We are a small firm that builds robots to order for railway traction substations, usually one or two for a site. Our customers need a wheeled security patrol robot that goes round the yard day and night. It reads switches, joints and lamps with a zoom camera and a thermal imager that look at the same spot, and it lights that spot. Rain must not blind the zoom camera.

It finds its way with a laser scanner that must see all round, over the rest of the robot, whatever the cameras are doing. It must not run into people, and it needs an emergency stop. A dead robot must be easy to push aside. Site electricians service it with hand tools.

It charges unattended at our existing dock, which it backs into. The dock's sprung tongue reaches 180 mm past the robot's rearmost point and carries two contacts, 56 mm apart and 260 mm above the ground. The dock's canopy covers the rear 500 mm of the robot, with 1,050 mm of headroom.

| Need | Target or limit |
|---|---|
| Output | 60 a year |
| Size, cameras level | at most 1,200 long, 650 wide, 1,150 mm high |
| Mass | at most 110 kg; four people lift it |
| Speed | 1.1 m/s on the level |
| Slope | 25°, straight up or down, at a crawl |
| Turning | on the spot in a 1,300 mm aisle |
| Ground clearance | at least 90 mm |
| Stop from full speed | within 0.55 m, and before a drop ahead |
| Lens height | at least 800 mm |
| Camera aim, sideways | endless, 60°/s |
| Camera aim, up and down | −30° to +90°, 30°/s |
| Return to a stored view | within 0.25° |
| Running time | 5 h |
| Weather | −20 to +50 °C, rain and dust to IP55 |

---

**What the slope and the aisle ask of the wheels**

I budget 102 kg. Car-type steering loses first: with a 380 mm wheelbase and 30° of lock, the rear axle's middle already runs on a radius of 380/tan 30° = 658 mm, so the robot cannot turn in a 1,300 mm aisle. Two driven wheels with castors fail on the slope. With the weight midway between the axles and an estimated 370 mm high, the upper axle keeps only about 5% of the load at 25°. If that is the driven one, it has almost no grip. So all four wheels are driven and the robot steers by skidding.

On 25° the pull is 102 × 9.81 × sin 25° = 423 N. At a wheel radius of 175 mm, shared by the two lower wheels, that is 37 N m each. At the 110 kg limit it is 40 N m. A 400 W, 3,000 rpm motor gives 1.27 N m, or 54 N m through 50:1 at 85%; I rate it at 40. Turning on the spot with a friction of 0.7 takes 0.7 × 1,001 × 0.19 = 133 N m. At half the track, 245 mm, that is about 24 N m a wheel. At 60 rpm the 350 mm tyre runs at 1.1 m/s.

**Four drives inside 650 mm**

A straight motor and gearbox would reach 259 mm inward from the hull's face. Two of them need a hull 518 mm wide, and the wheels add 105 mm a side: 728 mm in all. A right-angle gearbox stands the motor upright and reaches 144 mm, so a 376 mm hull holds two.

The gearbox should not carry the wheel. Each C45 axle runs in two 6205 bearings in a turned 6061 housing, 30 mm apart at their centres. A turn on the spot loads them most: at 110 kg each wheel bears 270 N, 57 mm outboard, and drags sideways with 0.7 × 270 = 189 N at the ground. The outer bearing then carries (270 × 55.5 + 189 × 175)/30 = 1.6 kN, against a static rating near 7.8 kN. Spring brakes of 1.2 N m hold 60 N m at each wheel. A socket on the rear corner takes 24 V from outside to lift them, so that a dead robot rolls.

**A dry hull that still breathes**

The hull is an octagon of 4 mm 5052 sheet, in two folded halves welded to 6 mm rims. Foam gaskets, 3 mm thick, are held at 2 mm by spacers at the floor, lid, hatch and door. The 19 kg battery stands on the 2 mm steel floor to keep the weight low.

A sealed box would shed its 220 W through its skin alone, at an estimated 7 W/K: 31 K over the air. Two filtered fans move 18 l/s, which adds 0.018 × 1.1 × 1,005 = 20 W/K. The rise falls to 220/27 = 8 K.

A 2 mm folded deck sheds rain over the lid and carries four handles. Stays behind its flanks pass their load to the hull. The head and the column stand on 6 mm plates on posts; the thin deck is only clamped between plate and post.

**Two cameras on one shaft**

Each camera has its own pod, and one hollow cross shaft carries both, so they point alike. Two separate tilt drives would have to be kept in step. The pods are keyed to the shaft; the right one has a wiper and the lamp.

Pan and tilt use the same worm set, 60:1 at module 1.25. A planetary drive would need a brake on each axis. Here the lead angle is asin(1.25/20) = 3.6°, so the worm holds while friction stays above 0.063. At that friction's likely value of 0.1 the set is about 38% efficient. The tilt's rated 12 N m then takes 12/(60 × 0.38) = 0.53 N m of the stepper's 1.2. The pods, an estimated 7 kg, would have to be 50 mm out of balance to ask for 3.4 N m. Pan is rated at 10 N m and runs its motor at 600 rpm.

A slip ring and a 14 mm bore through the pan shaft allow endless turning. At +90° the pod's rear gland hangs 704 mm high, clear of the pedestal's sensor bar, whose top is at 639.

**Looking over its own head**

With the cameras tilted, the lamp rises to about 1,078 mm. A fixed scanner would have to start above that, and its 24 mm of window would end at 1,102, too high for the canopy. So the scanner rides on a mast that rises 190 mm; 200 would take its top to 1,154 mm, 4 too high. Its window stands from 1,120 mm when raised, and its top is at 954 when lowered.

A 16 × 5 ball screw drives the mast and a profile rail guides it. The drive is rated for 300 N against an estimated 20 N of mast, which leaves room for the wiping lip and ice. Its 0.5 N m brake holds 628 N.

**Stopping before a drop or a person**

From 1.1 m/s at 1.5 m/s², with 50 ms of delay, the robot stops in 0.40 + 0.06 = 0.46 m. Two optical sensors under the front bumper look at the ground 590 mm ahead of the front axle and just outside the tyres.

On 25° the upper wheels would lift at 0.3 to 0.4 m/s², so a slope sensor cuts the speed there to 0.06 m/s and the ramp to 0.15 m/s². A low scanner and four ultrasonic sensors slow the robot before obstacles, and a pressure edge runs along each bumper. Straight under the bumper's shelf the scanner would look out 163 mm above the ground and miss anything lower, such as a fallen person's arm. Four 45 mm spacers bring that down to 118 mm. Its underside, at 108 mm, still clears the foot of a 25° slope, which rises to 175 − 175/cos 25° + 240 × tan 25° = 94 mm there. The stop button first ramps the drives down. A second later two contactors open and the brakes fall in; the longest ramp takes 0.73 s.

**Making sixty a year**

Moulds for a hull this size are hard to justify at 60 a year, and each site may want another hole. So hull, deck, bumpers and pedestal are laser-cut and folded, with inside radii equal to the sheet. The pan and tilt housings have thick pads, bosses and closed walls; they are sand-cast in A356, the pan housing with 1.5° of draft, then milled where they seat and seal. The pods have one section over 274 mm, so they are sawn from an extrusion. At 33 m a year that means buying ahead. Shafts and bearing housings are turned; bezels, covers and worm blocks are milled. The antenna brackets and the speaker grille are sintered in PA12.

Motors, gearboxes, worm wheels, wheels, battery, drivers, sensors and cameras are bought.

**Leads, assembly and service**

Most leads leave the hull through split glands that pass their plugs. The tilt unit's six leads each lie in one slack turn over the pan worm's guard, so they can be plugged in with the unit held 100 mm up.

The hull is welded and coated first. Then come axles and drives, floor, bumpers, lid, front and rear deck, column and pedestal. The head is built on the bench and bolted on. Battery and electronics go in last, through the hatch; four star knobs free the deck above it. Fuses and contactors sit behind the rear door.

**Check against the brief**

- Output: not shown. No process here rules out 60 a year, but the hours that a robot takes must be added up and set against the shop's.
- Size: length and width met, 1,068 × 586 mm. Height met with the mast down, 1,032 mm, and with it up, 954 + 190 = 1,144 mm.
- Mass: met on the 102 kg budget, which is what the pieces add up to. To be weighed. Lifting: at 110 kg a front handle takes 1,079 × 255/430/2 = 320 N. That is 33 kg, and lifting guides give one man about 25. The buyer must say whether six may lift it, on two more handles.
- Speed: met, 1.1 m/s.
- Slope: met on torque at 102 kg, with 3 N m a wheel left for rolling drag. At 110 kg nothing is left for it, so the gearbox's maker must allow more of the motor's 54 N m. The tyres need a grip of tan 25° = 0.47, to be measured on the site's wet slopes. It tips at atan(190/370) = 27°, so 2° remain. To be tested.
- Turning: met, about 1,130 mm.
- Clearance: met, 106 mm under the drain valves.
- Stop: met by calculation, 0.46 m, for an edge right across its path. Missed for holes between the two beams, 625 mm apart, and for drops behind the robot, which are not sensed; it reverses at 0.1 m/s at most. Four more sensors must watch the tyres' own tracks, two ahead and two behind.
- Lens height: met, 896 mm.
- Aim: range met. Speed to be tested, as a stepper gives less than its 1.2 N m at 600 rpm; its torque curve must show 10/(60 × 0.38) = 0.44 N m there.
- Return to a view: to be tested. Backlash of 0.06 mm at 37.6 mm radius takes 0.09°.
- Running time: met by calculation when new, 2,160 Wh/330 W = 6.5 h. Unsure when the pack has aged to 80%: 0.8 × 2,160/330 = 5.2 h is too close on an estimated load, which must be measured on patrol, with the window heaters' 10 W in frost. With 50 Ah, 3 kg lighter, that would be 0.8 × 1,800/330 = 4.4 h. To be checked: that the 60 Ah pack comes in the present case, which just passes the hatch, and that the stronger fans take no more than the 0.8 × 2,160/5 − 330 = 16 W left.
- Weather: missed in full sun at 50 °C; the rest is to be tested. At 50 °C the hull reaches 58 °C without sun, and some units are rated for only 60. As 2 × 27 = 54 W of sun would use that up, the fans must move more air, worked out for full sun.
- Dock: met with the cameras level. The contacts lie 56 mm apart, 260 mm high and 157 mm inside the rear edge, within the tongue's 180, and the mast clears the canopy by 96 mm. Turned sideways and tilted up, a pod's hood could touch the canopy's edge. The computer must therefore keep the cameras level and the mast down there, which the model doesn't show yet.
- Scanner's view: met with the mast up. Under the canopy it is down, and the head hides part of the view. Will the buyer accept that at the dock?
- Same spot: missed at full zoom. The lens axes run parallel, 346 mm apart, so at full zoom the two pictures' centres differ by that much. The thermal camera must be toed in for the usual distance, which the buyer has to name.
- Wiper and stop button: met; the blade sweeps 85° across the zoom camera's view, and the button is on the rear deck. Lamp: whether its 9 W suffice has to be worked out for the buyer's usual distance.
- Keeping off people: missed for an arm on the ground, as told below; the rest is to be tested.
- Pushing a dead robot against four 50:1 gearboxes: to be tested. If it takes too much force, the hubs need clutches.
- Service: met with hand tools, but the battery's four bolts are reached from under the floor. A pair of stands, each for 110 kg, must therefore come with every robot and go under the hull's two ends, so that nobody reaches under it unpropped. They aren't drawn yet.

Three weak spots remain. Objects between 106 and 118 mm high are neither cleared nor seen by the low scanner. With the front axle 25 mm further forward, the foot of a 25° slope lets it hang 12 mm lower and see all that the hull does not clear. Its own underside is then at 96 mm, though, and can still strike unseen what is 96 to 106 mm high. Even there it looks over a fallen person's forearm, some 80 mm thick, in a tyre's path. The new ground sensors must stop the robot for that too: 0.46 m to stop and 0.15 m of tyre put their spots at least 0.61 m ahead of the front axle. Telling an arm from the foot of a slope is to be tested. Vibration may let the worms creep; if a shake test shows that, both head axes need brakes. And a 75 kg person on the front bumper's rim would tip the robot: 736 N × 0.30 m exceeds 1,001 N × 0.19 m. The axles must move apart, for this at either end and for the slope, and the hull, which has no room for that, must lengthen inside the same bumpers. How far has to be worked out, and turning will take more torque. The model that follows has none of these changes yet, nor the stronger fans and the toed-in camera; all of them hold up its release.

design.py (build123d, millimetres) builds the pieces and their assembly, and ends with product, the parts list, where each made piece names the folder of its shop programs. Its other words: bodies: what moves as one, the first standing still; joins: how the copies of a body hold; joints: a tree, each at 0 in the pose drawn; stops: copies that meet at the end of a range; couples: gears, screws, belts and cables; rolls: how it runs on the floor; cables: drawn only; order: each copy with the way it comes from, and how far; show: about six seconds of the product at work; along: threaded on before the wire is fixed; bends: pressed aside as the other moves; yearly: how many are made in a year; spec: the ratings, loads, sizes and flows of such a product; drives: what moves each axis; unit: two parts of one bought reducer or screw. Part 1 of 5:

FILE: design.py
"""Wheeled inspection robot: a skid-steered hull, an orange deck, a sensor pedestal with a pan-tilt head, and a lifting column."""
import math
from functools import cache

from build123d import *


# The robot drives toward -y; its right side is -x.
# Sheet gauges; each is bent to an inside radius of its own thickness
SKIN_T, BRACKET_T, HULL_T, PLATE_T = 2, 3, 4, 6
RUBBER, FIBRE, FOAM, THIN_FOAM = (1, 0.8), (0.5, 0.4), (3, 2), (1.5, 1)  # gaskets, free and fitted
BONDED_T = 1  # sealing washers
PITCH = {3: 0.5, 4: 0.7, 5: 0.8, 6: 1, 8: 1.25, 12: 1.5, 16: 1.5, 18: 1, 22: 1, 25: 1.5}
CLEAR = {3: 3.4, 4: 4.5, 5: 5.5, 6: 6.6, 8: 9}
CLINCH = {4: (5.4, 7.9, 2), 5: (6.4, 8.7, 2), 6: (8.7, 11, 4)}  # shank, body, height
BLIND, BLIND_SHANK = {4: (5.2, 7.1, 11.2), 6: (7.8, 7.8, 12.7)}, 1.4  # closed-end clinch nuts: barrel, thread, height
STANDOFF_D = 7.1  # clinch standoffs M4 and M5, and their holes
GRIP = 0.97  # a soft piece's hole, of what it is pulled over
SLIP, TIGHT, PROUD = 0.03, 0.02, 0.01  # off a shaft for a sliding fit, off a bore for a press fit, and on a journal for its bearing
LEAD_IN, DOWEL_D, DOWEL_L = 0.8, 4, 12
EDGE_BREAK = 0.3  # on cut edges that a hand meets: chamfered, tumbled or brushed
GLAND_D, GLAND_WAY_D, GLAND_WAY_PCD = 25, 6, 9  # split glands M25, whose holes pass the leads' plugs
SMALL_GLAND_D, GLAND_ROOM, GROMMET_D = 12, 0.5, 18  # M12 for a single lead

# Wheels
TYRE_D, TYRE_W, TYRE_OUT, TREAD_BLOCKS = 350, 82, 57, 52
AXLE_Y, AXLE_Z = 190, TYRE_D / 2
RIM_D, RIM_WEB, WHEEL_PCD = 203, 4, 90  # 8 inch bead seat
TRIM_D, TRIM_T, TRIM_OUT, TRIM_PCD, TRIM_SPOKES, TRIM_RECESS, TRIM_BEVEL = 258, 6, 98.5, 60, 5, 4.5, 2

# Bearing unit of the four wheels and the pan axis, measured outward from its flange's seat
SHAFT_D, SLEEVE_D, SLEEVE_L = 25, 32, 15
BEARINGS = {"6205": (25, 52, 15, 33.6), "6005": (25, 47, 12, 32), "6001": (12, 28, 8, 17.1)}  # bore, outside, width, inner ring
UNIT_D, UNIT_L, UNIT_SPIGOT, UNIT_FLANGE_D, UNIT_FLANGE_T, UNIT_PCD = 65, 50, 8, 96, 8, 82
UNIT_BORE, UNIT_BEARING_W = BEARINGS["6205"][1:3]
UNIT_IN = -6
UNIT_OUT = UNIT_IN + UNIT_BEARING_W + SLEEVE_L
UNIT_CLIP = UNIT_OUT + UNIT_BEARING_W
HUB_AT, HUB_L, HUB_D, HUB_T, HUB_PILOT = UNIT_CLIP + SLEEVE_L, 24, 108, 12, 44
HUB_WINDOW, HUB_WINDOW_PCD = 22, 76
HUB_END, RIM_AT = HUB_AT + HUB_L, HUB_AT + HUB_T
AXLE_IN, AXLE_END, AXLE_STUB_D, AXLE_COLLAR, AXLE_THREAD = -56, 96, 20, 6, 16
KEYS = {"hub": (8, 7, 20, 4), "gearbox": (6, 6, 32, 3.5), "head": (6, 6, 16, 3.5)}  # DIN 6885 A: width, height, length, depth in the shaft
HUB_KEY_AT, GEARBOX_KEY_AT = HUB_AT + 11, -37
DRIVE_FLANGE_T, DRIVE_RECESS, GEARBOX_PILOT, GEARBOX_PCD = 18, 11, 40, 52  # 60 mm planetary gearbox face
MOTOR_PLUG, ENCODER_PLUG = 150, 213  # above the axle

# Hull
BODY_Y, HULL_W, HULL_L, HULL_CHAMFER, HULL_Z, HULL_H = 37, 376, 670, 46, 120, 312
RIM_W, WELD_GAP = 18, 0.1
HATCH, HATCH_Y, SPACER_D = (324, 248), 46, 10
DOOR, DOOR_Z, DOOR_T, FLOOR_T, LID_T = (268, 216), 298, BRACKET_T, SKIN_T, BRACKET_T
SWITCH_Z, RELEASE_Z, DRAIN_D = 355, 295, 8
RESET_Z = 345
FAN_W, VENT_W, VENT_D, VENT_HOLES, OUTLET_Y, OUTLET_Z = 92, 98, 86, 82.5, (-80, 96), 363  # two 92 mm fans and four louvres
FLOOR_Z = HULL_Z - FOAM[1]
BELLY_Z = FLOOR_Z - FLOOR_T
LID_Z = HULL_Z + HULL_H + FOAM[1]
LID_TOP = LID_Z + LID_T

# Deck
SKIRT_W, SKIRT_L, SKIRT_CHAMFER, SKIRT_Z = 448, 764, 79, 413
CROWN_W, CROWN_L, CROWN_CHAMFER, CROWN_Z = 244, 608, 10, 508
FRONT_DECK_END, MIDDLE_DECK_START, HUMP_START, WELL_Z = -86, -74, 178, 465
VENT_R, VENT_Z, VENT_PITCH = 20.5, 458, 80
HANDLE_D, HANDLE_SPAN, HANDLE_H, HANDLE_R, HANDLE_Z, HANDLE_Y = 14, 100, 34, 22, 427, (-175, 255)
STAY_W, STAY_WING, STAY_Z, STAY_BOLT = 70, (124, 18), 394, (20, 403)
KNOB_Y, KNOB_Z = (4, 160), 431
POST_W, POST_TAP, POST_SLOT, POST_SLOT_DROP = 30, 18, (14, 5, 4), 8
PLATE_TOP = CROWN_Z + PLATE_T
POST_H = CROWN_Z - SKIN_T - LID_TOP
SLOPE = math.degrees(math.atan2(CROWN_Z - SKIRT_Z, (SKIRT_W - CROWN_W) / 2))

# Bumpers: the front one, then the rear one
BUMPER_R, BUMPER_ARC, EDGE_D, EDGE_FLAT, SHELF_DEPTH, SHELF_T, CARRIER_H = 638, 24, 34, 12, 145, BRACKET_T, 20
SHELF_Z, SHELF_GAP = (200, 182), (46, 4)
ARM_X, ARM_W, ARM_L, ARM_DROP, ARM_BOLT, GUSSET_L, GUSSET_PORT = 95, 64, 70, 57, (16, 34), 132, (-36, -24)
GROUND_X, GROUND_Y, GROUND_W, GROUND_D = 163, -26, 50, 18
GROUND_DIP, GROUND_TOE = 18, 20  # each beam meets the ground 590 ahead of the front axle and 25 outside its tyre
LOW_SCANNER, LOW_SCANNER_Y, LOW_SCANNER_HOLES, LOW_GLAND_X, LOW_POST_H = (56, 20, 44), -62, 44, 40, 45  # width, height of its base, height

# Pedestal
PAN_Y, PEDESTAL_W, PEDESTAL_L, PEDESTAL_H, PEDESTAL_LIP, PEDESTAL_T, PEDESTAL_BLEND = -175, 178, 176, 166, 58, SKIN_T, 2
SEAM_W, SEAM_DEPTH = 0.6, 0.3
BAR_W, BAR_Z, BAR_H, SONAR_X, SONAR_D = 346, 63, 62, (79, 135), 22
NECK_W, NECK_L, NECK_Z = 168, 174, PLATE_TOP + PEDESTAL_H

# Pan axis
FOOT_Z, FOOT_H, FOOT_W, FOOT_D, FOOT_FLANGE, FOOT_FLOOR, FOOT_ROOM, FOOT_PCD = NECK_Z + PLATE_T, 52, 110, 150, 10, 11, 75, 126
FOOT_RECESS = (44, 4, 22)  # width, depth and height, behind each bolt
PAN_SEAT_Z = FOOT_Z + FOOT_FLOOR + HUB_AT
PAN_FLANGE_D, PAN_FLANGE_T, PAN_PCD, SLIP_RING_PCD, CABLE_BORE = 64, 6, 54, 35, 14
HEAD_W, HEAD_FRONT, HEAD_REAR, HEAD_SPLIT_Z, HEAD_WALL, HEAD_DRAFT = 182, -90, 125, 822, 4, 1.5
PAN_H, PAN_BOSS, PAN_PAD, BOARD_BOSS = HEAD_SPLIT_Z - PAN_SEAT_Z, 2, 10, 15
MOUTH_X, MOUTH_Y, MOUTH_LEDGE, HEAD_SEAL_W, REBATE_W = (67.5, 81.5), (-81, -54.5, 101.5, 116), (16, 7), 4, 4.3  # the ledge inside the rim, and its seal
GUARD_X, GUARD_Y, GUARD_H, GUARD_PORT, GUARD_POSTS = (-56, 14, 64), (-42, 26, 41), 50, 26, [(-38, -26), (-38, 26)]
NETWORK_SWITCH, NETWORK_AT, NETWORK_EARS, HEAT_PAD = (50, 34, 22), (-10, -63), 60, (14, 1.25, 1)  # the pad's width, free and fitted thickness

# Worm drive of both head axes, about the worm's middle: worm along y, wheel axis along z on the -x side
MODULE, WHEEL_TEETH, WHEEL_FACE, WHEEL_HUB_D, BACKLASH = 1.25, 60, 14, 38, 0.06
WORM_D, WORM_L, WORM_NECK_D, WORM_BLEND, WORM_FAR, WORM_NEAR = 20, 24, 16, 0.6, -28, 30
LEAD_ANGLE = math.degrees(math.asin(MODULE / WORM_D))
WHEEL_D = WHEEL_TEETH * MODULE / math.cos(math.radians(LEAD_ANGLE))
WORM_LEAD = round(math.pi * WHEEL_D / WHEEL_TEETH, 3)
WORM_CENTRES = round((WHEEL_D + WORM_D) / 2, 1)
BLOCK_HALF, BLOCK_BASE, BLOCK_LUG, BLOCK_FAR, BLOCK_NEAR, CAP_T = 29, 13, 18, -38, 44, 4
STEPPER_W, STEPPER_PILOT, STEPPER_HOLES, STEPPER_SHAFT, WORM_SET_Y = 56.4, 38.1, 47.14, 6.35, 26  # NEMA 23
WHEEL_BACK = -BLOCK_HALF - 4 + SLEEVE_L
VANE_R, VANE_D, SHIM_T = 30, 6, 0.5
STOP_D, STOP_L, STOP_DEPTH, STOP_SLEEVE_D = 8, 24, 9, 11
PAN_WORM_Z = PAN_SEAT_Z + PAN_PAD + BLOCK_HALF

# Tilt axis
TILT_Z, TILT_RANGE, BARREL_R, BARREL_Z, BARREL_Y, BARREL_FLOOR = 878, (-30, 90), 82, 890, (-35, 70), 10
COVER_T, COVER_WEB, COVER_BOSS, COVER_LUG_L, TILT_SEAT, TILT_SEAL = 5, 2.5, 22, 18, 16, (35, 42, 4)
COVER_RELIEF = 0.5  # the covers stand clear of the pan housing
COVER_PAD_D, COVER_LUG_D = 7, 13  # a cover seats on a pad round each screw, and its gasket passes inside them, on lugs
TILT_WORM_X = HEAD_W / 2 - COVER_BOSS - BLOCK_HALF
TILT_BEARING_X = HEAD_W / 2 - COVER_BOSS + 4
TILT_END, TILT_COLLAR_D, TILT_KEY_X, TILT_PORT_X = 120, 30, 109, 25
POD_HUB_D, POD_HUB_T, POD_HUB_SPIGOT, POD_HUB_L, POD_HUB_NOSE = 66, 10, 36, 27, 8
HUB_CORD, HUB_RECESS = 2, (41.4, 1.5)  # O-ring 36 x 2

# Pods, about the lens axis: x across, y up, z forward
POD_X, LENS_Z, POD_R, POD_CREASE, POD_BOTTOM, POD_FOOT, POD_TOP, POD_L, POD_WALL = 173, 896, 70, -40, -77, 45, 67, 274, 2
BEZEL_T, BACK_T, BACK_WEB, BACK_BOSS, WINDOW_D, PANE_D, PANE_T, GERMANIUM_D = 10, 14, 2.5, (20, 6), 88, 96, 4, 52
HOOD_R, HOOD_T, HOOD_SKIRT, HOOD_SCREW_ANGLE, HOOD_SCREW_Z, VISOR = 71, 1.2, -38, 28, 100, (2, 15, 30)
BEZEL_AT = POD_L / 2 + RUBBER[1]
PANE_ROOM = PANE_T + 2 * THIN_FOAM[1]
SLED_FOOT, SLED_W, SLED_L, SLED_FLANGE, HEATER = 12, 70, 220, 12, (66, 86, 0.3)
SLED_Y = POD_BOTTOM + POD_WALL + SLED_FOOT - SKIN_T
WIPER_AT, WIPER_R, BLADE_L, WIPER_PARK, WIPER_SWEEP, WIPER_LIFT, WIPER_EARS = (-52, -22), 53, 58, 76, 85, 10, 26
NOSE_D, NOSE_CORD, NOSE_RECESS = 8, 1.5, (10.3, 2)  # O-ring 8 x 1.5 on the wiper servo's nose, squeezed by 22%
LEAF_T, LEAF_W, LEAF_BEND, LEAF_RADIUS, LEAF_ANGLE, LEAF_FREE = 0.5, 7, 10, 3, 4, 6  # the arm is bent 6 degrees further than it sits, and presses with 1.5 N
LAMP_D, LAMP_L, LAMP_Y, LAMP_Z = 60, 140, 106, 60
LABEL, LABEL_BREAK = (75, 29, 0.5), 0.2

# Column, about its axis on the rear plate
COLUMN_Y, CASING, CASING_H, MAST, MAST_Z, MAST_H = 275, (140, 120, 2, 12), 238, (120, 100, 2, 8), 10, 376
LIFT, LIFT_LEAD, LIFT_SCREW_Y, LIFT_PILOT, LIFT_PCD = 190, 5, -20, 50, 90
SPINE, SPINE_Y, SPINE_LIP, RAIL_W, RAIL_Z, RAIL_L, SLIDE_Z, SLIDE_L = (40, 16, 376), 30, 2, 15, 31, 340, (72, 132), 59
LIP_T, LIP_PRESS, LIP_ROOM, NUT_SEAT, DUCT = 1.5, 0.3, 3, 29, (16, 12, 290)
CARRIAGE_W, CARRIAGE_Z, CARRIAGE_SHELF, CARRIAGE_H, CARRIAGE_BACK, CARRIAGE_T = 64, 20, 24, 132, 14, 8
STRUT_D, STRUT_X, STRUT_Z, STRUT_L = 12, 25, 142, MAST[1] / 2 - MAST[2] + CARRIAGE_BACK - CARRIAGE_T
SIDE_SCREW_Z, FOOT_SCREW_Y = (27, 217), 20
SCANNER_BASE, SCANNER_PORT = (78, 56, 8), 14
ANTENNA_X, ANTENNA_Z, ANTENNA_BOX = 111, 144, (66, 50, 75)
GRILLE_W, GRILLE_Z, GRILLE_TOP, GRILLE_CAP, GRILLE_D = 72, 40, 224, (110, 32), 18

# Electrics: length, width and height, then each copy's place and turn on its carrier
BATTERY, BATTERY_SOCKET_Z, MOUNT_D, MOUNT_H = (280, 204, 180), 152, 20, 15
POWER_W, POWER_L, POWER_TONGUE, POWER_Y, POWER_H = 220, 122, (76, 72), 287, 14
ON_FLOOR = {"driver": ((130, 86, 40), [(-98, -108, 0), (98, -108, 0)]), "converter": ((100, 44, 30), [(0, -112, 90)]), "slope sensor": ((60, 44, 24), [(0, -202, 90)])}
ON_TRAY = {"radio": ((100, 44, 26), [(-70, -54, 0)]), "computer": ((140, 115, 55), [(66, -22, 0)]), "safety relay": ((100, 46, 45), [(52, 62, 0)])}
ON_POWER_TRAY = {"fuse": ((70, 30, 32), [(17, -97, 90)]), "diode": ((56, 30, 24), [(-17, -97, 90)]), "contactor": ((64, 42, 60), [(-76, -29, 90), (-32, -29, 90)]),
                 "resistor": ((50, 28, 16), [(4, -29, 90)]), "fuse block": ((86, 86, 36), [(63, 0, 0)]), "lift driver": ((80, 44, 28), [(-50, 32, 0)])}
ON_SLED = {"pod terminal": ((56, 30, 16), [(0, 200, 0)])}
ELECTRICS = {**ON_FLOOR, **ON_TRAY, **ON_POWER_TRAY, **ON_SLED}
BOARD_T, SAFETY_BOARD, SAFETY_BOARD_AT, HEAD_BOARD, HEAD_BOARD_AT, STANDOFF_H = 1.6, (130, 90), (-72, 32), (92, 60), (-33, 69), 10
TERMINAL_PITCH, TERMINAL_DEPTH, CONTACTOR_STUD, FUSE_STUD = 14, 6, 11, 25
SAFETY_PLUGS = {"supply": (-46, 37), "contactors": (-30, 37), "safety relay": (-5, 37), "lift": (18, 37), "battery": (33, 37), "fans": (45, 37), "obstacles": (13, -24), "slope": (28, -24),
                "head": (-44, -37), "bar": (-26, -37), "right ground": (-11, -37), "left ground": (4, -37), "drives": (22.5, -37), "computer": (41, -37)}
HEAD_PLUGS = {"supply": (-28, -24), "pan home": (-14, -24), "tilt home": (-2, -24), "left pod": (10, -24), "right pod": (25, -24), "pan": (-18, 24), "tilt": (18, 24)}
STEPPER_CHIPS = {"pan": (-18, 9), "tilt": (18, 9)}


# Places
def grid(dx, dy, at=(0, 0)):
    return [(at[0] + i * dx / 2, at[1] + j * dy / 2) for j in (-1, 1) for i in (-1, 1)]


def polar(r, angle):
    return r * math.cos(math.radians(angle)), r * math.sin(math.radians(angle))


def ring(pcd, count, start=45):
    return [polar(pcd / 2, start + 360 * k / count) for k in range(count)]


def facing(origin, out, x=None):
    """A place whose z points along out."""
    return Plane(origin, x_dir=x, z_dir=out).location


def on(place, points):
    return [place * Pos(*p) for p in points]


def top(z):
    return Pos(0, 0, z)


def under(z):
    return Pos(0, 0, z) * Rot(180, 0, 0)


def above(z, points):
    return on(top(z), points)


def below(z, points):
    return [Pos(*p) * under(z) for p in points]


def octagon(width, length, chamfer, inset=0.0):
    x, y, c = width / 2 - inset, length / 2 - inset, chamfer - inset * (2 - math.sqrt(2))
    return [(x, c - y), (x, y - c), (x - c, y), (c - x, y), (-x, y - c), (-x, c - y), (c - x, -y), (x - c, -y)]


def slope_x(z):
    return SKIRT_W / 2 - (z - SKIRT_Z) / math.tan(math.radians(SLOPE))


def on_slope(side, y, z):
    """On the outside of the deck's flank; x runs along the robot."""
    return facing((side * slope_x(z), y, z), (side * math.sin(math.radians(SLOPE)), 0, math.cos(math.radians(SLOPE))), (0, 1, 0))


def on_facet(k, z, along=0.0):
    """On the outside of the deck's facet k, at that height; x is level and y points up the slope."""
    a, b, c, d = deck_facet(k)
    middle = (a + b) / 2 + (c + d - a - b) / 2 * ((z - SKIRT_Z) / (CROWN_Z - SKIRT_Z))
    return facing(middle, (b - a).cross(d - a), b - a) * Pos(along, 0)


def deck_facet(k):
    """Corners of facet k of the eight: 0 is the left flank, 2 the rear, 4 the right flank, 6 the front."""
    low = [Vector(x, y + BODY_Y, SKIRT_Z) for x, y in octagon(SKIRT_W, SKIRT_L, SKIRT_CHAMFER)]
    high = [Vector(x, y + BODY_Y, CROWN_Z) for x, y in octagon(CROWN_W, CROWN_L, CROWN_CHAMFER)]
    return [low[k], low[(k + 1) % 8], high[(k + 1) % 8], high[k]]


def ears(size):
    """The two tapped holes under an electric unit."""
    return grid(size[0] - 16, size[1] - 16)[::3]


def unit_seats(kind):
    return [Pos(x, y) * Rot(0, 0, turn) for x, y, turn in ELECTRICS[kind][1]]


def unit_screws(units):
    return [tuple((seat * Pos(*p)).position)[:2] for kind in units for seat in unit_seats(kind) for p in ears(ELECTRICS[kind][0])]


def terminals(size, end):
    """The row of sockets on top of an electric unit, at its -x or +x end."""
    count = (size[1] - 2) // TERMINAL_PITCH
    return [(end * (size[0] / 2 - 8), TERMINAL_PITCH * (k - (count - 1) / 2)) for k in range(count)]


def rim_screws(size, at=(0, 0)):
    """Twelve, round a hatch or door."""
    return [p for across, along in ((1, 1), (1 / 3, 1), (1, 1 / 3)) for p in grid((size[0] - RIM_W) * across, (size[1] - RIM_W) * along, at)]


SIDES = (-1, 1)
HULL_ENDS = (BODY_Y - HULL_L / 2, BODY_Y + HULL_L / 2)
WHEEL_SEATS = [facing((s * HULL_W / 2, y, AXLE_Z), (s, 0, 0), (0, 0, 1)) for y in (-AXLE_Y, AXLE_Y) for s in SIDES]
WHEELS = [seat * top(FIBRE[1]) for seat in WHEEL_SEATS]
UNIT_BOLTS, GEARBOX_BOLTS, WHEEL_BOLTS, TRIM_BOLTS = ring(UNIT_PCD, 4), ring(GEARBOX_PCD, 4), ring(WHEEL_PCD, 4), ring(TRIM_PCD, TRIM_SPOKES, 180)
RIM_X, RIM_Y = HULL_W / 2 - HULL_T - RIM_W / 2, HULL_L / 2 - HULL_T - RIM_W / 2
LID_SCREWS = [(s * RIM_X, y) for s in SIDES for y in (-233, -146, -60, 222, 307)] + grid(120, 2 * RIM_Y, (0, BODY_Y))
KNOB_BRACKET_SCREWS = [(s * RIM_X, y) for s in SIDES for y in (KNOB_Y[0] + 23, KNOB_Y[1] - 23)]
RIM_SCREWS = LID_SCREWS + KNOB_BRACKET_SCREWS
HATCH_SCREWS, DOOR_SCREWS, VENT_SCREWS = rim_screws(HATCH, (0, HATCH_Y)), rim_screws(DOOR), grid(VENT_HOLES, VENT_HOLES)
FRONT_POSTS, REAR_POSTS = grid(144, 90, (0, PAN_Y)), grid(196, 100, (0, 248))
LID_GLANDS, GLAND_WAYS, DRAINS = [(0, -140), (-62, 245), (62, 245)], ring(GLAND_WAY_PCD, 3, 90), [(0, -250), (0, 190)]
DOORWAY, OUTLETS = facing((0, HULL_ENDS[1], DOOR_Z), (0, 1, 0), (-1, 0, 0)), [facing((HULL_W / 2, y, OUTLET_Z), (1, 0, 0), (0, 1, 0)) for y in OUTLET_Y]  # y is up
RESET = facing(((HULL_CHAMFER - HULL_W) / 2, HULL_ENDS[1] - HULL_CHAMFER / 2, RESET_Z), (-1, 1, 0), (-1, -1, 0))
ISOLATOR, RELEASE = [facing(((HULL_W - HULL_CHAMFER) / 2, HULL_ENDS[1] - HULL_CHAMFER / 2, z), (1, 1, 0), (-1, 1, 0)) for z in (SWITCH_Z, RELEASE_Z)]
FANS_AT, DOCK_AT, DOCK_BOLTS = [(s * 53, 41) for s in SIDES], (0, -38), [(-55, 0), (55, 0)]  # on the door
KNOBS = [on_slope(s, y, KNOB_Z) for s in SIDES for y in KNOB_Y]
HANDLES = [on_slope(s, y, HANDLE_Z) for y in HANDLE_Y for s in SIDES]
HANDLE_FEET = [(s * HANDLE_SPAN / 2, 0) for s in SIDES]
STAYS = [Pos(0, y) * Rot(0, 0, 90 - 90 * s) for y in HANDLE_Y for s in SIDES]
STAY_BOLTS = [facing((HULL_W / 2, s * STAY_BOLT[0], STAY_BOLT[1]), (1, 0, 0)) for s in SIDES]
STOP_BUTTON = on_facet(2, 478)
BATTERY_BOLTS, TRAY_BOLTS, POWER_BOLTS = grid(240, 160), grid(220, 180), grid(POWER_W - 14, POWER_L - 14)
FLOOR_BOLTS, FLOOR_STANDOFFS = [(x, y + HATCH_Y) for x, y in BATTERY_BOLTS], [(x, y + POWER_Y) for x, y in POWER_BOLTS]
BUMPERS = [Pos(0, y + s * gap, z) * Rot(0, 0, 90 + 90 * s) for s, y, gap, z in zip(SIDES, HULL_ENDS, SHELF_GAP, SHELF_Z)]
BUMPER_ARMS = [Pos(0, y, z - SHELF_T) * Rot(0, 0, 90 + 90 * s) * Pos(x, 0) for s, y, z in zip(SIDES, HULL_ENDS, SHELF_Z) for x in (-ARM_X, ARM_X)]
ARM_BOLTS = [facing((s * ARM_BOLT[0], 0, -ARM_BOLT[1]), (0, -1, 0)) for s in SIDES]
HULL_NUTS = [[arm * bolt for arm in BUMPER_ARMS[k:k + 2] for bolt in ARM_BOLTS] + [stay * bolt for stay in STAYS[k:k + 2] for bolt in STAY_BOLTS] for k in (0, 2)]
HULL_GLANDS = [facing((0, y, z - 34), (0, s, 0), (1, 0, 0)) for s, y, z in zip(SIDES, HULL_ENDS, SHELF_Z)]
LOW_GLAND, LOW_SCANNER_SCREWS = HULL_GLANDS[0] * Pos(LOW_GLAND_X, 0), grid(LOW_SCANNER_HOLES, LOW_SCANNER_HOLES, (0, LOW_SCANNER_Y))
EDGE_LEAD = facing((0, -SHELF_DEPTH, -SHELF_T - CARRIER_H / 2), (0, -1, 0))
DOCK_FACE, DOCK_PORT, DOCK_CONTACTS = (130, 50, 6), 20, [Pos(s * 28, 0, 12) for s in SIDES]
GROUND_SEATS = [Pos(s * GROUND_X, GROUND_Y, -SHELF_T) * Rot(0, 0, s * GROUND_TOE) for s in SIDES]
GROUND_HOLDERS = [BUMPERS[0] * seat for seat in GROUND_SEATS]
GROUND_SCREWS, GROUND_EYE = [(-14, -4), (14, -4)], Pos(0, -22, -62) * Rot(90 + GROUND_DIP, 0, 0)
PEDESTAL = Pos(0, PAN_Y, PLATE_TOP)
NECK_SCREWS, FOOT_BOLTS, PAN_BOLTS, SLIP_RING_SCREWS = grid(144, 140), ring(FOOT_PCD, 4, 0), ring(PAN_PCD, 4), ring(SLIP_RING_PCD, 3, 90)
FOOT_DOWELS, FOOT_DOWEL_DEPTH, FOOT_HOLLOWS, HOLLOW_D = [(s * 62, 28) for s in SIDES], 7, grid(84, 84), 18
SONAR_HOLES = [(s * x, BAR_Z + BAR_H / 2) for s in SIDES for x in SONAR_X]
PEDESTAL_FACES = [PEDESTAL * facing((0, s * (PEDESTAL_L / 2 - BRACKET_T), 0), (0, s, 0), (-s, 0, 0)) for s in SIDES]
PAN_SEAT = Pos(0, PAN_Y, PAN_SEAT_Z)
UNITS = [*WHEELS, PAN_SEAT * under(0)]
HEAD_BOLTS, HEAD_DOWELS = [(s * 76, y) for y in (HEAD_FRONT + 14, HEAD_REAR - 14) for s in SIDES], [(s * 78, HEAD_FRONT + 26) for s in SIDES]
TILT = facing((0, PAN_Y, TILT_Z), (-1, 0, 0), (0, 0, 1))  # x up, y to the rear, z along the axis
BARREL_UP, BARREL_DOWN, BARREL_L = BARREL_Z - TILT_Z, HEAD_SPLIT_Z - TILT_Z, HEAD_W - 2 * COVER_T
COVER_LUGS = [(BARREL_Y[0], -90), (BARREL_Y[0], -20), (BARREL_Y[1], 5), (BARREL_Y[1], 100)]  # centre of the barrel's round, angle from upright
COVER_SCREWS = [(BARREL_UP + up, y + rear) for y, angle in COVER_LUGS for up, rear in [polar(BARREL_R - 7, angle)]] + [(BARREL_DOWN + BARREL_FLOOR / 2, y) for y in (-55, 90)]
COVER_DOWELS = [(BARREL_DOWN + BARREL_FLOOR / 2, y) for y in (-35, 65)]
WORM_WHEELS = [Pos(0, PAN_Y, PAN_WORM_Z), TILT * top(-TILT_WORM_X)]
WORM_DRIVES = [place * Pos(WORM_CENTRES, 0) for place in WORM_WHEELS]
BLOCK_BOLTS, HOME_SCREWS, CAP_SCREWS = [(20, -14), (20, 16)], [(-50, -6), (-50, 6)], [(21, 8), (-8, -21)]
BLOCK_TAPS = [(WORM_CENTRES + x, y) for x, y in BLOCK_BOLTS]
TILT_HOME = Rot(0, 0, 60)
TILT_STOPS = [polar(VANE_R, 180 + angle + 19 * s) for s, angle in zip(SIDES, TILT_RANGE)]
MOTOR_FACE, CAP_FACE = facing((0, BLOCK_NEAR, 0), (0, 1, 0), (1, 0, 0)), facing((0, BLOCK_FAR, 0), (0, -1, 0), (1, 0, 0))
HEAD_BOARD_HOLES, SAFETY_BOARD_HOLES = grid(HEAD_BOARD[0] - 9, HEAD_BOARD[1] - 9), grid(SAFETY_BOARD[0] - 10, SAFETY_BOARD[1] - 10) + [(0, s * 28) for s in SIDES]
HEAD_BOARD_BOSSES, HEAT_BOSSES = [[(x + HEAD_BOARD_AT[0], y + HEAD_BOARD_AT[1]) for x, y in points] for points in (HEAD_BOARD_HOLES, STEPPER_CHIPS.values())]
NETWORK_HOLES = [(s * NETWORK_EARS / 2, 0) for s in SIDES]
SCREW_BOSSES = HEAD_BOARD_BOSSES + [(x + NETWORK_AT[0], y + NETWORK_AT[1]) for x, y in NETWORK_HOLES]
PODS = [facing((s * POD_X, PAN_Y, LENS_Z), (0, -1, 0), (1, 0, 0)) for s in SIDES]
SHELLS = [PODS[0], PODS[1] * Rot(0, 180, 0)]
POD_HUB_FACE = facing((POD_R, TILT_Z - LENS_Z, 0), (1, 0, 0), (0, 1, 0))
POD_PORTS = [(s * x, y) for x, y in ((51, 31), (50, -50)) for s in SIDES]
POD_HUB_BOLTS, SLED_SCREWS, CAMERA_SCREWS = grid(24, 48), [(0, 56), (-56, 2), (56, 2), (-22, -53), (22, -53)], [(0, -70), (0, -110)]
HOOD_SCREWS = [facing((*polar(HOOD_R, 90 + s * HOOD_SCREW_ANGLE), z), (*polar(1, 90 + s * HOOD_SCREW_ANGLE), 0)) for z in (-HOOD_SCREW_Z, HOOD_SCREW_Z) for s in SIDES]
LAMP_SCREWS = [facing((0, HOOD_R - 0.1, LAMP_Z + z), (0, -1, 0)) for z in (-30, 30)]
BACK_PORT, SLED_TOP = (0, 40), facing((0, SLED_Y + SKIN_T, 0), (0, 1, 0), (1, 0, 0))
SLED_FEET = [facing((s * 22, POD_BOTTOM, 0), (0, -1, 0)) for s in SIDES]  # under the pod's middle
WIPER_MOUNT = Pos(*WIPER_AT) * Rot(0, 0, math.degrees(math.atan2(*WIPER_AT[::-1])) + 90)
WIPER_SCREWS = [(s * WIPER_EARS / 2, 0) for s in SIDES]
HUB_SET_SCREWS = [Rot(0, 0, angle) * facing((SHAFT_D / 2, 0, POD_HUB_T - 4.5), (1, 0, 0)) for angle in (160, 200)]
COLUMN = Pos(0, COLUMN_Y, PLATE_TOP)
LIFT_BOLTS, SPINE_BOLTS = [(x, y + LIFT_SCREW_Y) for x, y in ring(LIFT_PCD, 4)], [(x, SPINE_Y + SPINE[1] / 2) for x in (-11, 11)]
NUT_BOLTS = [(x, y + LIFT_SCREW_Y) for x, y in ring(38, 4)]
RAIL_SCREWS = [facing((0, SPINE_Y, RAIL_Z + z), (0, -1, 0)) for z in range(5, RAIL_L, 40)]
LIFT_STOPS = [facing((13.5, SPINE_Y, z + s * (SLIDE_L + STOP_SLEEVE_D) / 2), (0, -1, 0)) for s, z in zip(SIDES, (SLIDE_Z[0], SLIDE_Z[1] + LIFT))]
BLOCK_HOLES = [facing((x, CARRIAGE_BACK, z), (0, -1, 0)) for x, z in grid(25, 25)]
SLIDE_SCREWS = [top(z) * hole for z in SLIDE_Z for hole in BLOCK_HOLES]
STRUTS = [facing((s * STRUT_X, CARRIAGE_BACK - CARRIAGE_T, STRUT_Z), (0, -1, 0)) for s in SIDES]
MAST_SCREWS = [facing((x, -MAST[1] / 2, z), (0, -1, 0)) for x, z in grid(2 * STRUT_X, 9, (0, CARRIAGE_Z + 10))]  # they stay under the wiper lip
FLUSH_SCREWS = [strut * top(STRUT_L + MAST[2]) for strut in STRUTS]
CASING_SIDES = [facing((s * CASING[0] / 2, 0, 0), (s, 0, 0), (0, s, 0)) for s in SIDES]  # y is up
CASING_FRONT = facing((0, -CASING[1] / 2, 0), (0, -1, 0), (1, 0, 0))
CASING_FOOT_SCREWS = [(s * 50, y) for s in SIDES for y in (-10, 10)]
CASING_SCREWS = [(s * FOOT_SCREW_Y, SIDE_SCREW_Z[0]) for s in SIDES] + [(0, SIDE_SCREW_Z[1])]
ANTENNA_SCREWS, LEAD_OUT = [(x, ANTENNA_Z - 34) for x in (-14, 14)], 11.5  # the antennas' and speaker's leads run down outside the casing
GRILLE_SCREWS = [(s * x, z) for x, z in ((45, GRILLE_TOP + 9), (26, GRILLE_Z + 8)) for s in SIDES]
SPEAKER_Z, SCANNER_SCREWS = 170, grid(66, 40)
COLUMN_PORTS = [(-CASING[0] / 2 - LEAD_OUT, -15), (CASING[0] / 2 + LEAD_OUT, -15), (0, -CASING[1] / 2 - LEAD_OUT), (32, 40)]
COLUMN_DRAINS = [(-56, -46), (56, -46)]
CASING_NUTS = [p for side in CASING_SIDES for p in on(side, ANTENNA_SCREWS)] + on(CASING_FRONT, GRILLE_SCREWS)


# Sketch and feature helpers
def outline(*corners):
    """A face through corners (x, y) or (x, y, radius)."""
    spots, runs = [Vector(*c[:2]) for c in corners], []
    for k, corner in enumerate(corners):
        p, r = spots[k], corner[2] if len(corner) > 2 else 0
        a, b = (spots[k - 1] - p).normalized(), (spots[(k + 1) % len(spots)] - p).normalized()
        half = math.radians(a.get_angle(b)) / 2
        runs.append([p + a * (r / math.tan(half)), p + (a + b).normalized() * (r / math.sin(half) - r), p + b * (r / math.tan(half))] if r else [p])
    edges = []
    for run, following in zip(runs, runs[1:] + runs[:1]):
        if len(run) > 1:
            edges.append(Edge.make_three_point_arc(*run))
        if (following[0] - run[-1]).length > 1e-4:
            edges.append(Edge.make_line(run[-1], following[0]))
    face = Face(Wire(edges))
    return face if face.normal_at().Z > 0 else -face


def rounded(points, r):
    return outline(*[(*p, r) for p in points])


def oblong(width, length, r=0, at=(0, 0)):
    a, b, c, d = grid(width, length, at)
    return rounded([a, b, d, c], r)


def slot(width, length, at=(0, 0)):
    return oblong(width, length, min(width, length) / 2, at)


def disc(d, at=(0, 0)):
    return Pos(*at) * Face(Wire.make_circle(d / 2))


def mirrored(half):
    """Corners of the +x half, completed across x = 0."""
    return [*half, *[(-c[0], *c[1:]) for c in reversed(half)]]


def bent(path, t):
    """The section of a bent sheet, which lies to the left of the path."""
    spots = [Vector(*p) for p in path]
    ways = [(b - a).normalized() for a, b in zip(spots, spots[1:])]
    near, far = [], []
    for p, a, b in zip(spots, [ways[0], *ways], [*ways, ways[-1]]):
        q, turn = p + Vector(0, 0, 1).cross(a + b) * (t / (1 + a.dot(b))), a.cross(b).Z
        outer, inner = (2 * t, t) if turn > 1e-6 else (t, 2 * t) if turn < -1e-6 else (0, 0)
        near.append((p.X, p.Y, outer))
        far.append((q.X, q.Y, inner))
    return outline(*near, *reversed(far))


def fold(facets, bends, t, edge):
    """Adds a folded sheet from its outer facets (corners counter-clockwise from outside) and the pairs of them that a bend joins; its free edges are broken by edge."""
    normals, folds = [Face(Wire.make_polygon(f)).normal_at() for f in facets], []
    for i, j in bends:
        n, m = normals[i], normals[j]
        corner = next(p for p in facets[j] if abs((p - facets[i][0]).dot(n)) < 1e-6)
        folds.append((i, j, corner - (n + m) * (2 * t / (1 + n.dot(m))), n.cross(m).normalized()))
    for i, j, centre, way in folds:
        for k, toward in ((i, way.cross(normals[i])), (j, normals[j].cross(way))):
            kept = []
            for p, q in zip(facets[k], facets[k][1:] + facets[k][:1]):
                a, b = (p - centre).dot(toward), (q - centre).dot(toward)
                kept += [p] * (a <= 0) + ([p + (q - p) * (a / (a - b))] if a * b < 0 else [])
            facets[k] = kept
    solids = [Solid.extrude(Face(Wire.make_polygon(f)), n * -t) for f, n in zip(facets, normals)]
    for k, flat in enumerate(solids if edge else ()):
        on_bend = lambda e: any(abs((e.center() - centre).dot(way.cross(normals[k]))) < 1e-6 for *pair, centre, way in folds if k in pair)
        solids[k] = flat.chamfer(edge, None, [e for e in flat.edges() if e.length > 2 * t and not on_bend(e)])
    for i, j, centre, way in folds:
        spans = [[(p - centre).dot(way) for p in facets[k] if abs((p - centre).dot(way.cross(normals[k]))) < 1e-6] for k in (i, j)]
        start, end = max(map(min, spans)), min(map(max, spans))
        section = Face(Wire.make_polygon([centre + way * s + normals[i] * r for s, r in ((start, t), (end, t), (end, 2 * t), (start, 2 * t))]))
        solids.append(Solid.revolve(section, normals[i].get_angle(normals[j]), Axis(centre, way)))
    add(solids[0].fuse(*solids[1:]))


def pad(face, start, end, place=Location(), mode=Mode.ADD):
    """Extrudes a sketch, or several, along the z of a place."""
    faces = [place * top(start) * f for f in (face if isinstance(face, list) else [face])]
    extrude(faces, end - start, dir=Plane(place).z_dir, mode=mode)


def pocket(face, start, end, place=Location()):
    pad(face, start, end, place, Mode.SUBTRACT)


def turned(*profile, place=Location(), mode=Mode.ADD):
    """Revolves corners (radius, z) about the z of a place."""
    revolve(place * (Plane.XZ * outline(*profile)), Axis(place), mode=mode)


def drill(places, d, depth):
    with Locations(*places):
        Cylinder(d / 2, depth, align=(Align.CENTER, Align.CENTER, Align.MAX), mode=Mode.SUBTRACT)


def tap_blind(places, d, depth):
    drill(places, d, depth)
    drill(places, d - PITCH[d], depth + 3 * PITCH[d])


def countersink(places, d, depth):
    drill(places, CLEAR[d], depth)
    with Locations(*places):
        Cone(d / 2, 1.12 * d, 0.62 * d, align=(Align.CENTER, Align.CENTER, Align.MAX), mode=Mode.SUBTRACT)


def lead_in(places, d):
    with Locations(*places):
        Cone(d / 2, d / 2 + LEAD_IN, LEAD_IN, align=(Align.CENTER, Align.CENTER, Align.MAX), mode=Mode.SUBTRACT)


def break_cuts(cuts, t, edge):
    """Breaks these edges of a sheet, but for those that run through its thickness. With an edge of 0 the piece stays as the laser leaves it."""
    if edge:
        chamfer([e for e in cuts if abs(e.length - t) > 0.02], edge)


def rim_edges(t):
    """All edges of the narrow faces that the laser cut."""
    return [e for face in faces() if any(abs(e.length - t) < 0.02 for e in face.edges()) for e in face.edges()]


def dowel_slot(at):
    """For the second of two dowels that stand in line along x."""
    return slot(DOWEL_D + 2, DOWEL_D, at)


def key_face(kind):
    return slot(KEYS[kind][0], KEYS[kind][2])


def key_place(kind, d, z):
    """On the floor of a key's seat, on the +x side of a shaft."""
    return facing((d / 2 - KEYS[kind][3], 0, z), (1, 0, 0), (0, 1, 0))


def keyway_top(kind, d):
    return d / 2 - KEYS[kind][3] + KEYS[kind][1] + 0.3


def keyway(kind, d):
    return oblong(keyway_top(kind, d), KEYS[kind][0], at=(keyway_top(kind, d) / 2, 0))


def panel_hole():
    """22.3 with its keyway, to IEC 60947-5-1."""
    return (disc(22.3) + oblong(3.2, 13, at=(0, 6.5))).face()


def hexagon(across):
    return outline(*ring(across / math.cos(math.pi / 6), 6, 0))


def bush(bore, outside, length, edge=0.5, z=0):
    """The profile of a plain ring with broken edges."""
    a, b, end = bore / 2, outside / 2, z + length
    return [(a + edge, z), (b - edge, z), (b, z + edge), (b, end - edge), (b - edge, end), (a + edge, end), (a, end - edge), (a, z + edge)]


# Standard parts
HEADS = {"ISO4762": {3: (5.5, 3, 2.5), 4: (7, 4, 3), 5: (8.5, 5, 4), 6: (10, 6, 5), 8: (13, 8, 6)},
         "ISO7380": {3: (5.7, 1.65, 2), 4: (7.6, 2.2, 2.5), 5: (9.5, 2.75, 3), 6: (10.5, 3.3, 4)},
         "ISO10642": {3: (6.72, 0, 2), 4: (8.96, 0, 2.5), 5: (11.2, 0, 3), 6: (13.44, 0, 4)}, "ISO4026": {4: (4, 0, 2), 5: (5, 0, 2.5)}, "ISO4017": {6: (10, 4, 0)}}
SCREWS = {"Bearing housing screw": ("ISO4762", 6, 25), "Gearbox screw": ("ISO4762", 5, 16), "Wheel bolt": ("ISO4762", 8, 16), "Trim screw": ("ISO7380", 5, 12),
          "Battery bolt": ("ISO7380", 6, 16), "Tray bolt": ("ISO7380", 5, 8), "Unit screw": ("ISO7380", 4, 8), "Board screw": ("ISO7380", 3, 8),
          "Dock screw": ("ISO7380", 5, 12), "Bumper bolt": ("ISO7380", 6, 14), "Holder screw": ("ISO7380", 4, 12), "Lid screw": ("ISO7380", 5, 12),
          "Post screw": ("ISO7380", 6, 16), "Fan screw": ("ISO7380", 4, 40), "Door screw": ("ISO7380", 4, 14), "Knob bracket screw": ("ISO7380", 5, 16),
          "Floor screw": ("ISO7380", 5, 12), "Hatch screw": ("ISO7380", 4, 12), "Outlet screw": ("ISO7380", 4, 12), "Stay bolt": ("ISO7380", 6, 14), "Strut screw": ("ISO7380", 4, 16),
          "Handle screw": ("ISO7380", 6, 16), "Pedestal bolt": ("ISO4762", 6, 25), "Rear plate screw": ("ISO10642", 6, 20), "Neck screw": ("ISO10642", 5, 12),
          "Foot bolt": ("ISO4017", 6, 20), "Pan shaft screw": ("ISO4762", 5, 16), "Slip ring screw": ("ISO7380", 3, 8), "Neck flange screw": ("ISO7380", 6, 16),
          "Head bolt": ("ISO4762", 5, 70), "Cover screw": ("ISO7380", 4, 12), "Worm block screw": ("ISO4762", 5, 20), "Worm cap screw": ("ISO7380", 4, 12),
          "Stepper screw": ("ISO4762", 4, 12), "Worm set screw": ("ISO4026", 4, 5), "Home switch screw": ("ISO7380", 3, 8), "Pod hub screw": ("ISO4762", 4, 12),
          "Hub set screw": ("ISO4026", 5, 16), "Bezel screw": ("ISO4762", 4, 16), "Back screw": ("ISO4762", 4, 16), "Sled screw": ("ISO7380", 3, 8),
          "Camera screw": ("ISO7380", 4, 8), "Hood screw": ("ISO7380", 4, 8), "Lamp screw": ("ISO7380", 4, 8), "Lift motor screw": ("ISO4762", 5, 16),
          "Spine screw": ("ISO4762", 8, 20), "Rail screw": ("ISO4762", 3, 12), "Slide screw": ("ISO4762", 3, 12), "Ball nut screw": ("ISO4762", 5, 40),
          "Mast screw": ("ISO7380", 4, 12), "Casing foot screw": ("ISO7380", 4, 8), "Casing screw": ("ISO7380", 5, 8), "Antenna bracket screw": ("ISO7380", 4, 10),
          "Grille screw": ("ISO7380", 4, 10), "Scanner screw": ("ISO7380", 4, 12), "Flush screw": ("ISO10642", 3, 10), "Sled foot screw": ("ISO7380", 4, 10), "Servo screw": ("ISO7380", 3, 8),
          "Obstacle scanner screw": ("ISO10642", 4, 10), "Guard screw": ("ISO7380", 4, 8)}


@cache
def make_screw(standard, d, length):
    across, high, key = HEADS[standard][d]
    r, tip = d / 2, min(0.12 * d, 0.6)
    head = {"ISO4762": [(r, 0), (across / 2, 0), (across / 2, 0.9 * high), (0.45 * across, high)],
            "ISO7380": [(r, 0), (across / 2, 0), (across / 2, 0.15 * high), (0.4 * across, 0.65 * high), (0.22 * across + 0.3, high)],
            "ISO10642": [(r, r - across / 2), (across / 2, 0)]}.get(standard, [(r, 0)])
    with BuildPart() as screw:
        turned((0, -length), (r - tip, -length), (r, tip - length), *head, (0, head[-1][1]))
        if key:
            pocket(hexagon(key), high - 0.45 * d, high)
        else:
            pad(hexagon(across), 0, high)
    return screw.part


def screws(name, places):
    return [place * make_screw(*SCREWS[name]) for place in places]


@cache
def make_ring(bore, outside, length):
    with BuildPart() as plain:
        turned((bore / 2, 0), (outside / 2, 0), (outside / 2, length), (bore / 2, length))
    return plain.part


@cache
def make_nut(d, across, high):
    with BuildPart() as nut:
        pad(hexagon(across), 0, high)
        drill([top(high)], d, high)
    return nut.part


@cache
def make_inner_ring(size):
    bore, _, width, middle = BEARINGS[size]
    with BuildPart() as inner:
        turned(*bush(bore, middle, width, 0.3))
    return inner.part


@cache
def make_outer_ring(size):
    _, outside, width, middle = BEARINGS[size]
    with BuildPart() as outer:
        turned(*bush(middle + 0.6, outside, width, 0.3))
    return outer.part


@cache
def make_lip_seal(bore, outside, width):
    a, b, t = bore / 2, outside / 2, min(1.5, (outside - bore) / 7)
    with BuildPart() as seal:
        turned((a, 0.3 * width), (a + 0.8 * t, 0.3 * width), (a + 1.3 * t, width - 1.2), (b - t, width - 1.2), (b - t, 0), (b, 0), (b, width), (a + 0.7 * t, width), (a, 0.5 * width))
    return seal.part


def make_o_ring(bore, cord):
    with BuildPart() as seal:
        Torus((bore + cord) / 2, cord / 2)
    return seal.part


@cache
def make_nylon_nut(d):
    across, high, collar = {4: (7, 3.2, 1.8), 5: (8, 4.7, 1.5)}[d]
    with BuildPart() as nut:
        pad(hexagon(across), 0, high)
        pad(disc(across - 0.5), high, high + collar)
        drill([top(high + collar)], d, high + collar)
    return nut.part


@cache
def make_key(kind):
    with BuildPart() as key:
        pad(key_face(kind), 0, KEYS[kind][1])
    return key.part


@cache
def make_dowel(d, length):
    with BuildPart() as dowel:
        turned((0, 0), (d / 2 - 0.4, 0), (d / 2, 0.4), (d / 2, length - 0.4), (d / 2 - 0.4, length), (0, length))
    return dowel.part


@cache
def make_clinch_nut(d):
    shank, body, high = CLINCH[d]
    with BuildPart() as nut:
        turned((d / 2, -0.9), (shank / 2, -0.9), (shank / 2, 0), (body / 2, 0), (body / 2, high), (d / 2, high))
    return nut.part


def make_blind_nut(d):
    (shank, body, _), (barrel, deep, high) = CLINCH[d], BLIND[d]
    with BuildPart() as nut:
        turned((d / 2, -BLIND_SHANK), (shank / 2, -BLIND_SHANK), (shank / 2, 0), (body / 2, 0), (body / 2, 3), (barrel / 2, 3), (barrel / 2, high), (0, high), (0, deep + 1), (d / 2, deep))
    return nut.part


def make_insert(d, length=8):
    with BuildPart() as insert:
        turned((d / 2, -length), (d / 2 + 0.5, -length), (d / 2 + 0.5, 0), (d / 2, 0))
    return insert.part


def make_grommet():
    r = GROMMET_D / 2
    with BuildPart() as grommet:
        turned((6.5, -PLATE_T - 1), (r, -PLATE_T - 1), (r, 0), (r + 2, 0), (r + 2, 1.5), (6.5, 1.5, 1))
    return grommet.part


def make_drain_valve():
    with BuildPart() as valve:
        turned((2, 0.6), (5.5, 0.6), (5.5, 0), (DRAIN_D / 2, 0), (DRAIN_D / 2, -FLOOR_T), (7, -FLOOR_T), (7, -FLOOR_T - 1.5), (4, -FLOOR_T - 2), (1.5, -12), (0, -12), (0, -11), (2, -4))
    return valve.part


def make_blind_standoff():
    with BuildPart() as standoff:
        pad(disc(STANDOFF_D), 0, POWER_H)
        drill([top(POWER_H)], 5, 9)
    return standoff.part


def make_rubber_mount():
    with BuildPart() as mount:
        turned((0, -8), (2.5, -8), (2.5, 0), (MOUNT_D / 2, 0), (MOUNT_D / 2, MOUNT_H), (2.5, MOUNT_H), (2.5, MOUNT_H - 7), (0, MOUNT_H - 7))
    return mount.part


def make_circlip():
    with BuildPart() as clip:  # DIN 472 52 x 2
        turned((23.5, 0), (27.5, 0), (27.5, 2), (23.5, 2))
        pocket(oblong(12, 12, at=(25, 0)), 0, 2)
    return clip.part


def make_gland():
    with BuildPart() as gland:
        turned((3.5, -8), (6, -8), (6, 5.5), (8.3, 5.5), (8.3, 16), (6, 22), (3.5, 22))
        pad(hexagon(15) - disc(7), 0, 3.5)
    return gland.part


def make_split_gland():
    r = GLAND_D / 2
    with BuildPart() as gland:  # body, cap and an insert that grips three leads, in one
        turned((0, -10), (r, -10), (r, 5), (15, 5), (15, 11), (12, 14), (0, 14))
        pad(hexagon(32), 0, 5)
        drill(above(14, GLAND_WAYS), GLAND_WAY_D, 24)
    return gland.part

# Wheels and their drives
def make_tyre():
    r, w, seat, pitch = TYRE_D / 2, TYRE_W / 2, RIM_D / 2, 360 / TREAD_BLOCKS
    skin = [(27, seat), (27, seat + 13), (w + 2, seat + 34, 40), (w - 4, r - 7, 12), (18, r, 60)]
    room = [(21, seat), (21, seat + 15), (w - 4, seat + 35, 30), (w - 10, r - 13, 10)]
    with BuildPart() as tyre:
        turned(*[(c[1], c[0], *c[2:]) for c in [*mirrored(skin), *mirrored(room)[::-1]]])
        for z in (-23, 0, 23):
            turned((r - 5, z - 1.2), (r + 1, z - 1.8), (r + 1, z + 1.8), (r - 5, z + 1.2), mode=Mode.SUBTRACT)
        zigzag = [(-24, -3), (-11.5, 3), (0, -3), (11.5, 3), (24, -3)]
        sipe = outline(*[(z, y - 1.6) for z, y in zigzag], *[(z, y + 1.6) for z, y in zigzag[::-1]])
        grooves = [Solid.extrude(facing((r - 4.5, 0, 0), (1, 0, 0), (0, 0, 1)) * sipe, (6, 0, 0))]
        grooves += [Solid.extrude(Plane.XZ * top(4.5) * outline((r - 6, s * 25.5), (r + 2, s * 25.5), (r + 2, s * (w + 2)), (r - 22, s * (w + 2)), (r - 11, s * (w - 8))), (0, -5, 0)) for s in SIDES]
        add([Rot(0, 0, k * pitch) * groove for k in range(TREAD_BLOCKS) for groove in grooves], mode=Mode.SUBTRACT)
    return tyre.part


def make_rim():
    seat, web = RIM_D / 2, RIM_AT - TYRE_OUT
    with BuildPart() as rim:
        turned((HUB_PILOT / 2 + 0.1, web), (seat - 3, web), (seat - 3, -30), (seat + 12, -30), (seat + 12, -27), (seat, -27), (seat, 27), (seat + 12, 27), (seat + 12, 30),
               (seat - 3, 30), (seat - 3, web + RIM_WEB), (HUB_PILOT / 2 + 0.1, web + RIM_WEB))
        pad([disc(11, p) for p in TRIM_BOLTS], web + RIM_WEB, TRIM_OUT - TYRE_OUT)
        drill(above(TRIM_OUT - TYRE_OUT, TRIM_BOLTS), 5, 12)
        drill(above(web + RIM_WEB, WHEEL_BOLTS), CLEAR[8], RIM_WEB)
        drill(above(web + RIM_WEB, ring(150, 8, 0)), 26, RIM_WEB)
    return rim.part


def trim_recesses():
    """Between the five forked spokes, and in each fork."""
    between = outline((42, 0, 5), (*polar(117, -20), 5), (124, 0, 100), (*polar(117, 20), 5))
    fork = outline((46, 0, 3.5), (117, -12.5, 3.5), (117, 12.5, 3.5))
    return [Rot(0, 0, 360 * k / TRIM_SPOKES + turn) * face for k in range(TRIM_SPOKES) for face, turn in ((between, 0), (fork, 180))]


def make_wheel_trim():
    with BuildPart() as trim:
        pad(disc(TRIM_D), 0, TRIM_T)
        pocket(trim_recesses(), TRIM_T - TRIM_RECESS, TRIM_T)
        chamfer(trim.edges().group_by(Axis.Z)[-1], TRIM_BEVEL)
        pocket(disc(40) - disc(28), TRIM_T - 2, TRIM_T)
        drill(above(TRIM_T, TRIM_BOLTS), CLEAR[5], TRIM_T)
        drill(above(TRIM_T, TRIM_BOLTS), 11, TRIM_T - 3)
    return trim.part


def housing_profile():
    r, flange, bore = UNIT_D / 2 - SLIP / 2, UNIT_FLANGE_D / 2, (UNIT_BORE - TIGHT) / 2
    outside = [(r - 0.5, -UNIT_SPIGOT), (r, 0.5 - UNIT_SPIGOT), (r, 0), (flange - 0.5, 0), (flange, 0.5), (flange, UNIT_FLANGE_T - 0.5), (flange - 0.5, UNIT_FLANGE_T), (r, UNIT_FLANGE_T), (r, UNIT_L - 2), (r - 1, UNIT_L)]
    groove = [(bore, UNIT_CLIP + 2.15), (27.5, UNIT_CLIP + 2.15), (27.5, UNIT_CLIP), (bore, UNIT_CLIP)]  # for DIN 472 52 x 2
    return [*outside, (bore + 0.6, UNIT_L), (bore, UNIT_L - 1), *groove, (bore, UNIT_IN), (23, UNIT_IN), (23, -UNIT_SPIGOT)]


def make_bearing_housing():
    with BuildPart() as housing:  # seat of two 6205 bearings and a 32 x 52 x 7 seal
        turned(*housing_profile())
        drill(above(UNIT_FLANGE_T, UNIT_BOLTS), CLEAR[6], UNIT_FLANGE_T)
    return housing.part


def make_flange_gasket():
    with BuildPart() as gasket:
        pad(disc(UNIT_FLANGE_D) - disc(UNIT_D + 0.5), 0, FIBRE[0])
        drill(above(FIBRE[0], UNIT_BOLTS), CLEAR[6], FIBRE[0])
    return gasket.part


def make_spacer_sleeve():
    with BuildPart() as sleeve:
        turned(*bush(SHAFT_D + 0.1, SLEEVE_D, SLEEVE_L))
    return sleeve.part


def make_axle():
    stub, r, collar, seat, thread = (AXLE_STUB_D - SLIP) / 2, (SHAFT_D + PROUD) / 2, SLEEVE_D / 2, (SHAFT_D - SLIP) / 2, AXLE_THREAD / 2
    with BuildPart() as axle:
        turned((0, AXLE_IN), (stub - 1, AXLE_IN), (stub, AXLE_IN + 1), (stub, UNIT_IN - AXLE_COLLAR), (collar, UNIT_IN - AXLE_COLLAR), (collar, UNIT_IN), (r, UNIT_IN), (r, UNIT_CLIP), (seat, UNIT_CLIP + 1),
               (seat, HUB_END - 1.5), (seat - 0.5, HUB_END - 1), (thread, HUB_END - 1), (thread, AXLE_END - 1), (thread - 1, AXLE_END), (0, AXLE_END))
        pocket(key_face("hub"), 0, 6, key_place("hub", SHAFT_D, HUB_KEY_AT))
        pocket(key_face("gearbox"), 0, 6, key_place("gearbox", AXLE_STUB_D, GEARBOX_KEY_AT))
    return axle.part


def make_wheel_hub():
    bore, r, pilot = SHAFT_D / 2, HUB_D / 2, HUB_PILOT / 2
    with BuildPart() as hub:
        turned((bore + 0.5, 0), (r - 0.5, 0), (r, 0.5), (r, HUB_T - 0.5), (r - 0.5, HUB_T), (pilot, HUB_T), (pilot, HUB_L - 1), (pilot - 1, HUB_L), (bore + 0.5, HUB_L), (bore, HUB_L - 0.5), (bore, 0.5))
        pocket(keyway("hub", SHAFT_D), 0, HUB_L)
        drill(above(HUB_T, WHEEL_BOLTS), 8, HUB_T)
        drill(above(HUB_T, ring(HUB_WINDOW_PCD, 4, 0)), HUB_WINDOW, HUB_T)
    return hub.part


def make_drive_flange():
    r, pilot, recess, floor = UNIT_FLANGE_D / 2, GEARBOX_PILOT / 2, UNIT_D / 2, DRIVE_FLANGE_T - DRIVE_RECESS
    with BuildPart() as flange:
        turned((pilot + 0.5, 0), (r - 0.5, 0), (r, 0.5), (r, DRIVE_FLANGE_T - 0.5), (r - 0.5, DRIVE_FLANGE_T), (recess + 0.5, DRIVE_FLANGE_T), (recess, DRIVE_FLANGE_T - 0.5), (recess, floor), (pilot, floor), (pilot, 0.5))
        drill(above(DRIVE_FLANGE_T, UNIT_BOLTS), 6, DRIVE_FLANGE_T)
        drill(above(floor, GEARBOX_BOLTS), CLEAR[5], floor)
    return flange.part


def make_gear_motor():
    upright = facing((0, 0, -91), (1, 0, 0))
    with BuildPart() as motor:  # planetary stages, bevel stage, then motor, brake and encoder standing up
        turned((0, -60), (30, -60), (30, 0), (GEARBOX_PILOT / 2 - 0.02, 0), (GEARBOX_PILOT / 2 - 0.02, 3), (0, 3))
        pad(oblong(62, 62, 4), -31, 48, upright)
        pad(outline(*octagon(60, 60, 8)), 48, 165, upright)
        pad(disc(58), 165, 203, upright)
        pad(oblong(54, 54, 12), 203, 225, upright)
        with Locations((MOTOR_PLUG, 0, -55), (ENCODER_PLUG, 0, -58)):
            Box(18, 20, 14)
        drill([top(3)], 30.4, 43)
        drill([top(-36.8)], 40.4, 3.2)
        drill(above(0, GEARBOX_BOLTS), 5, 11)
    return motor.part
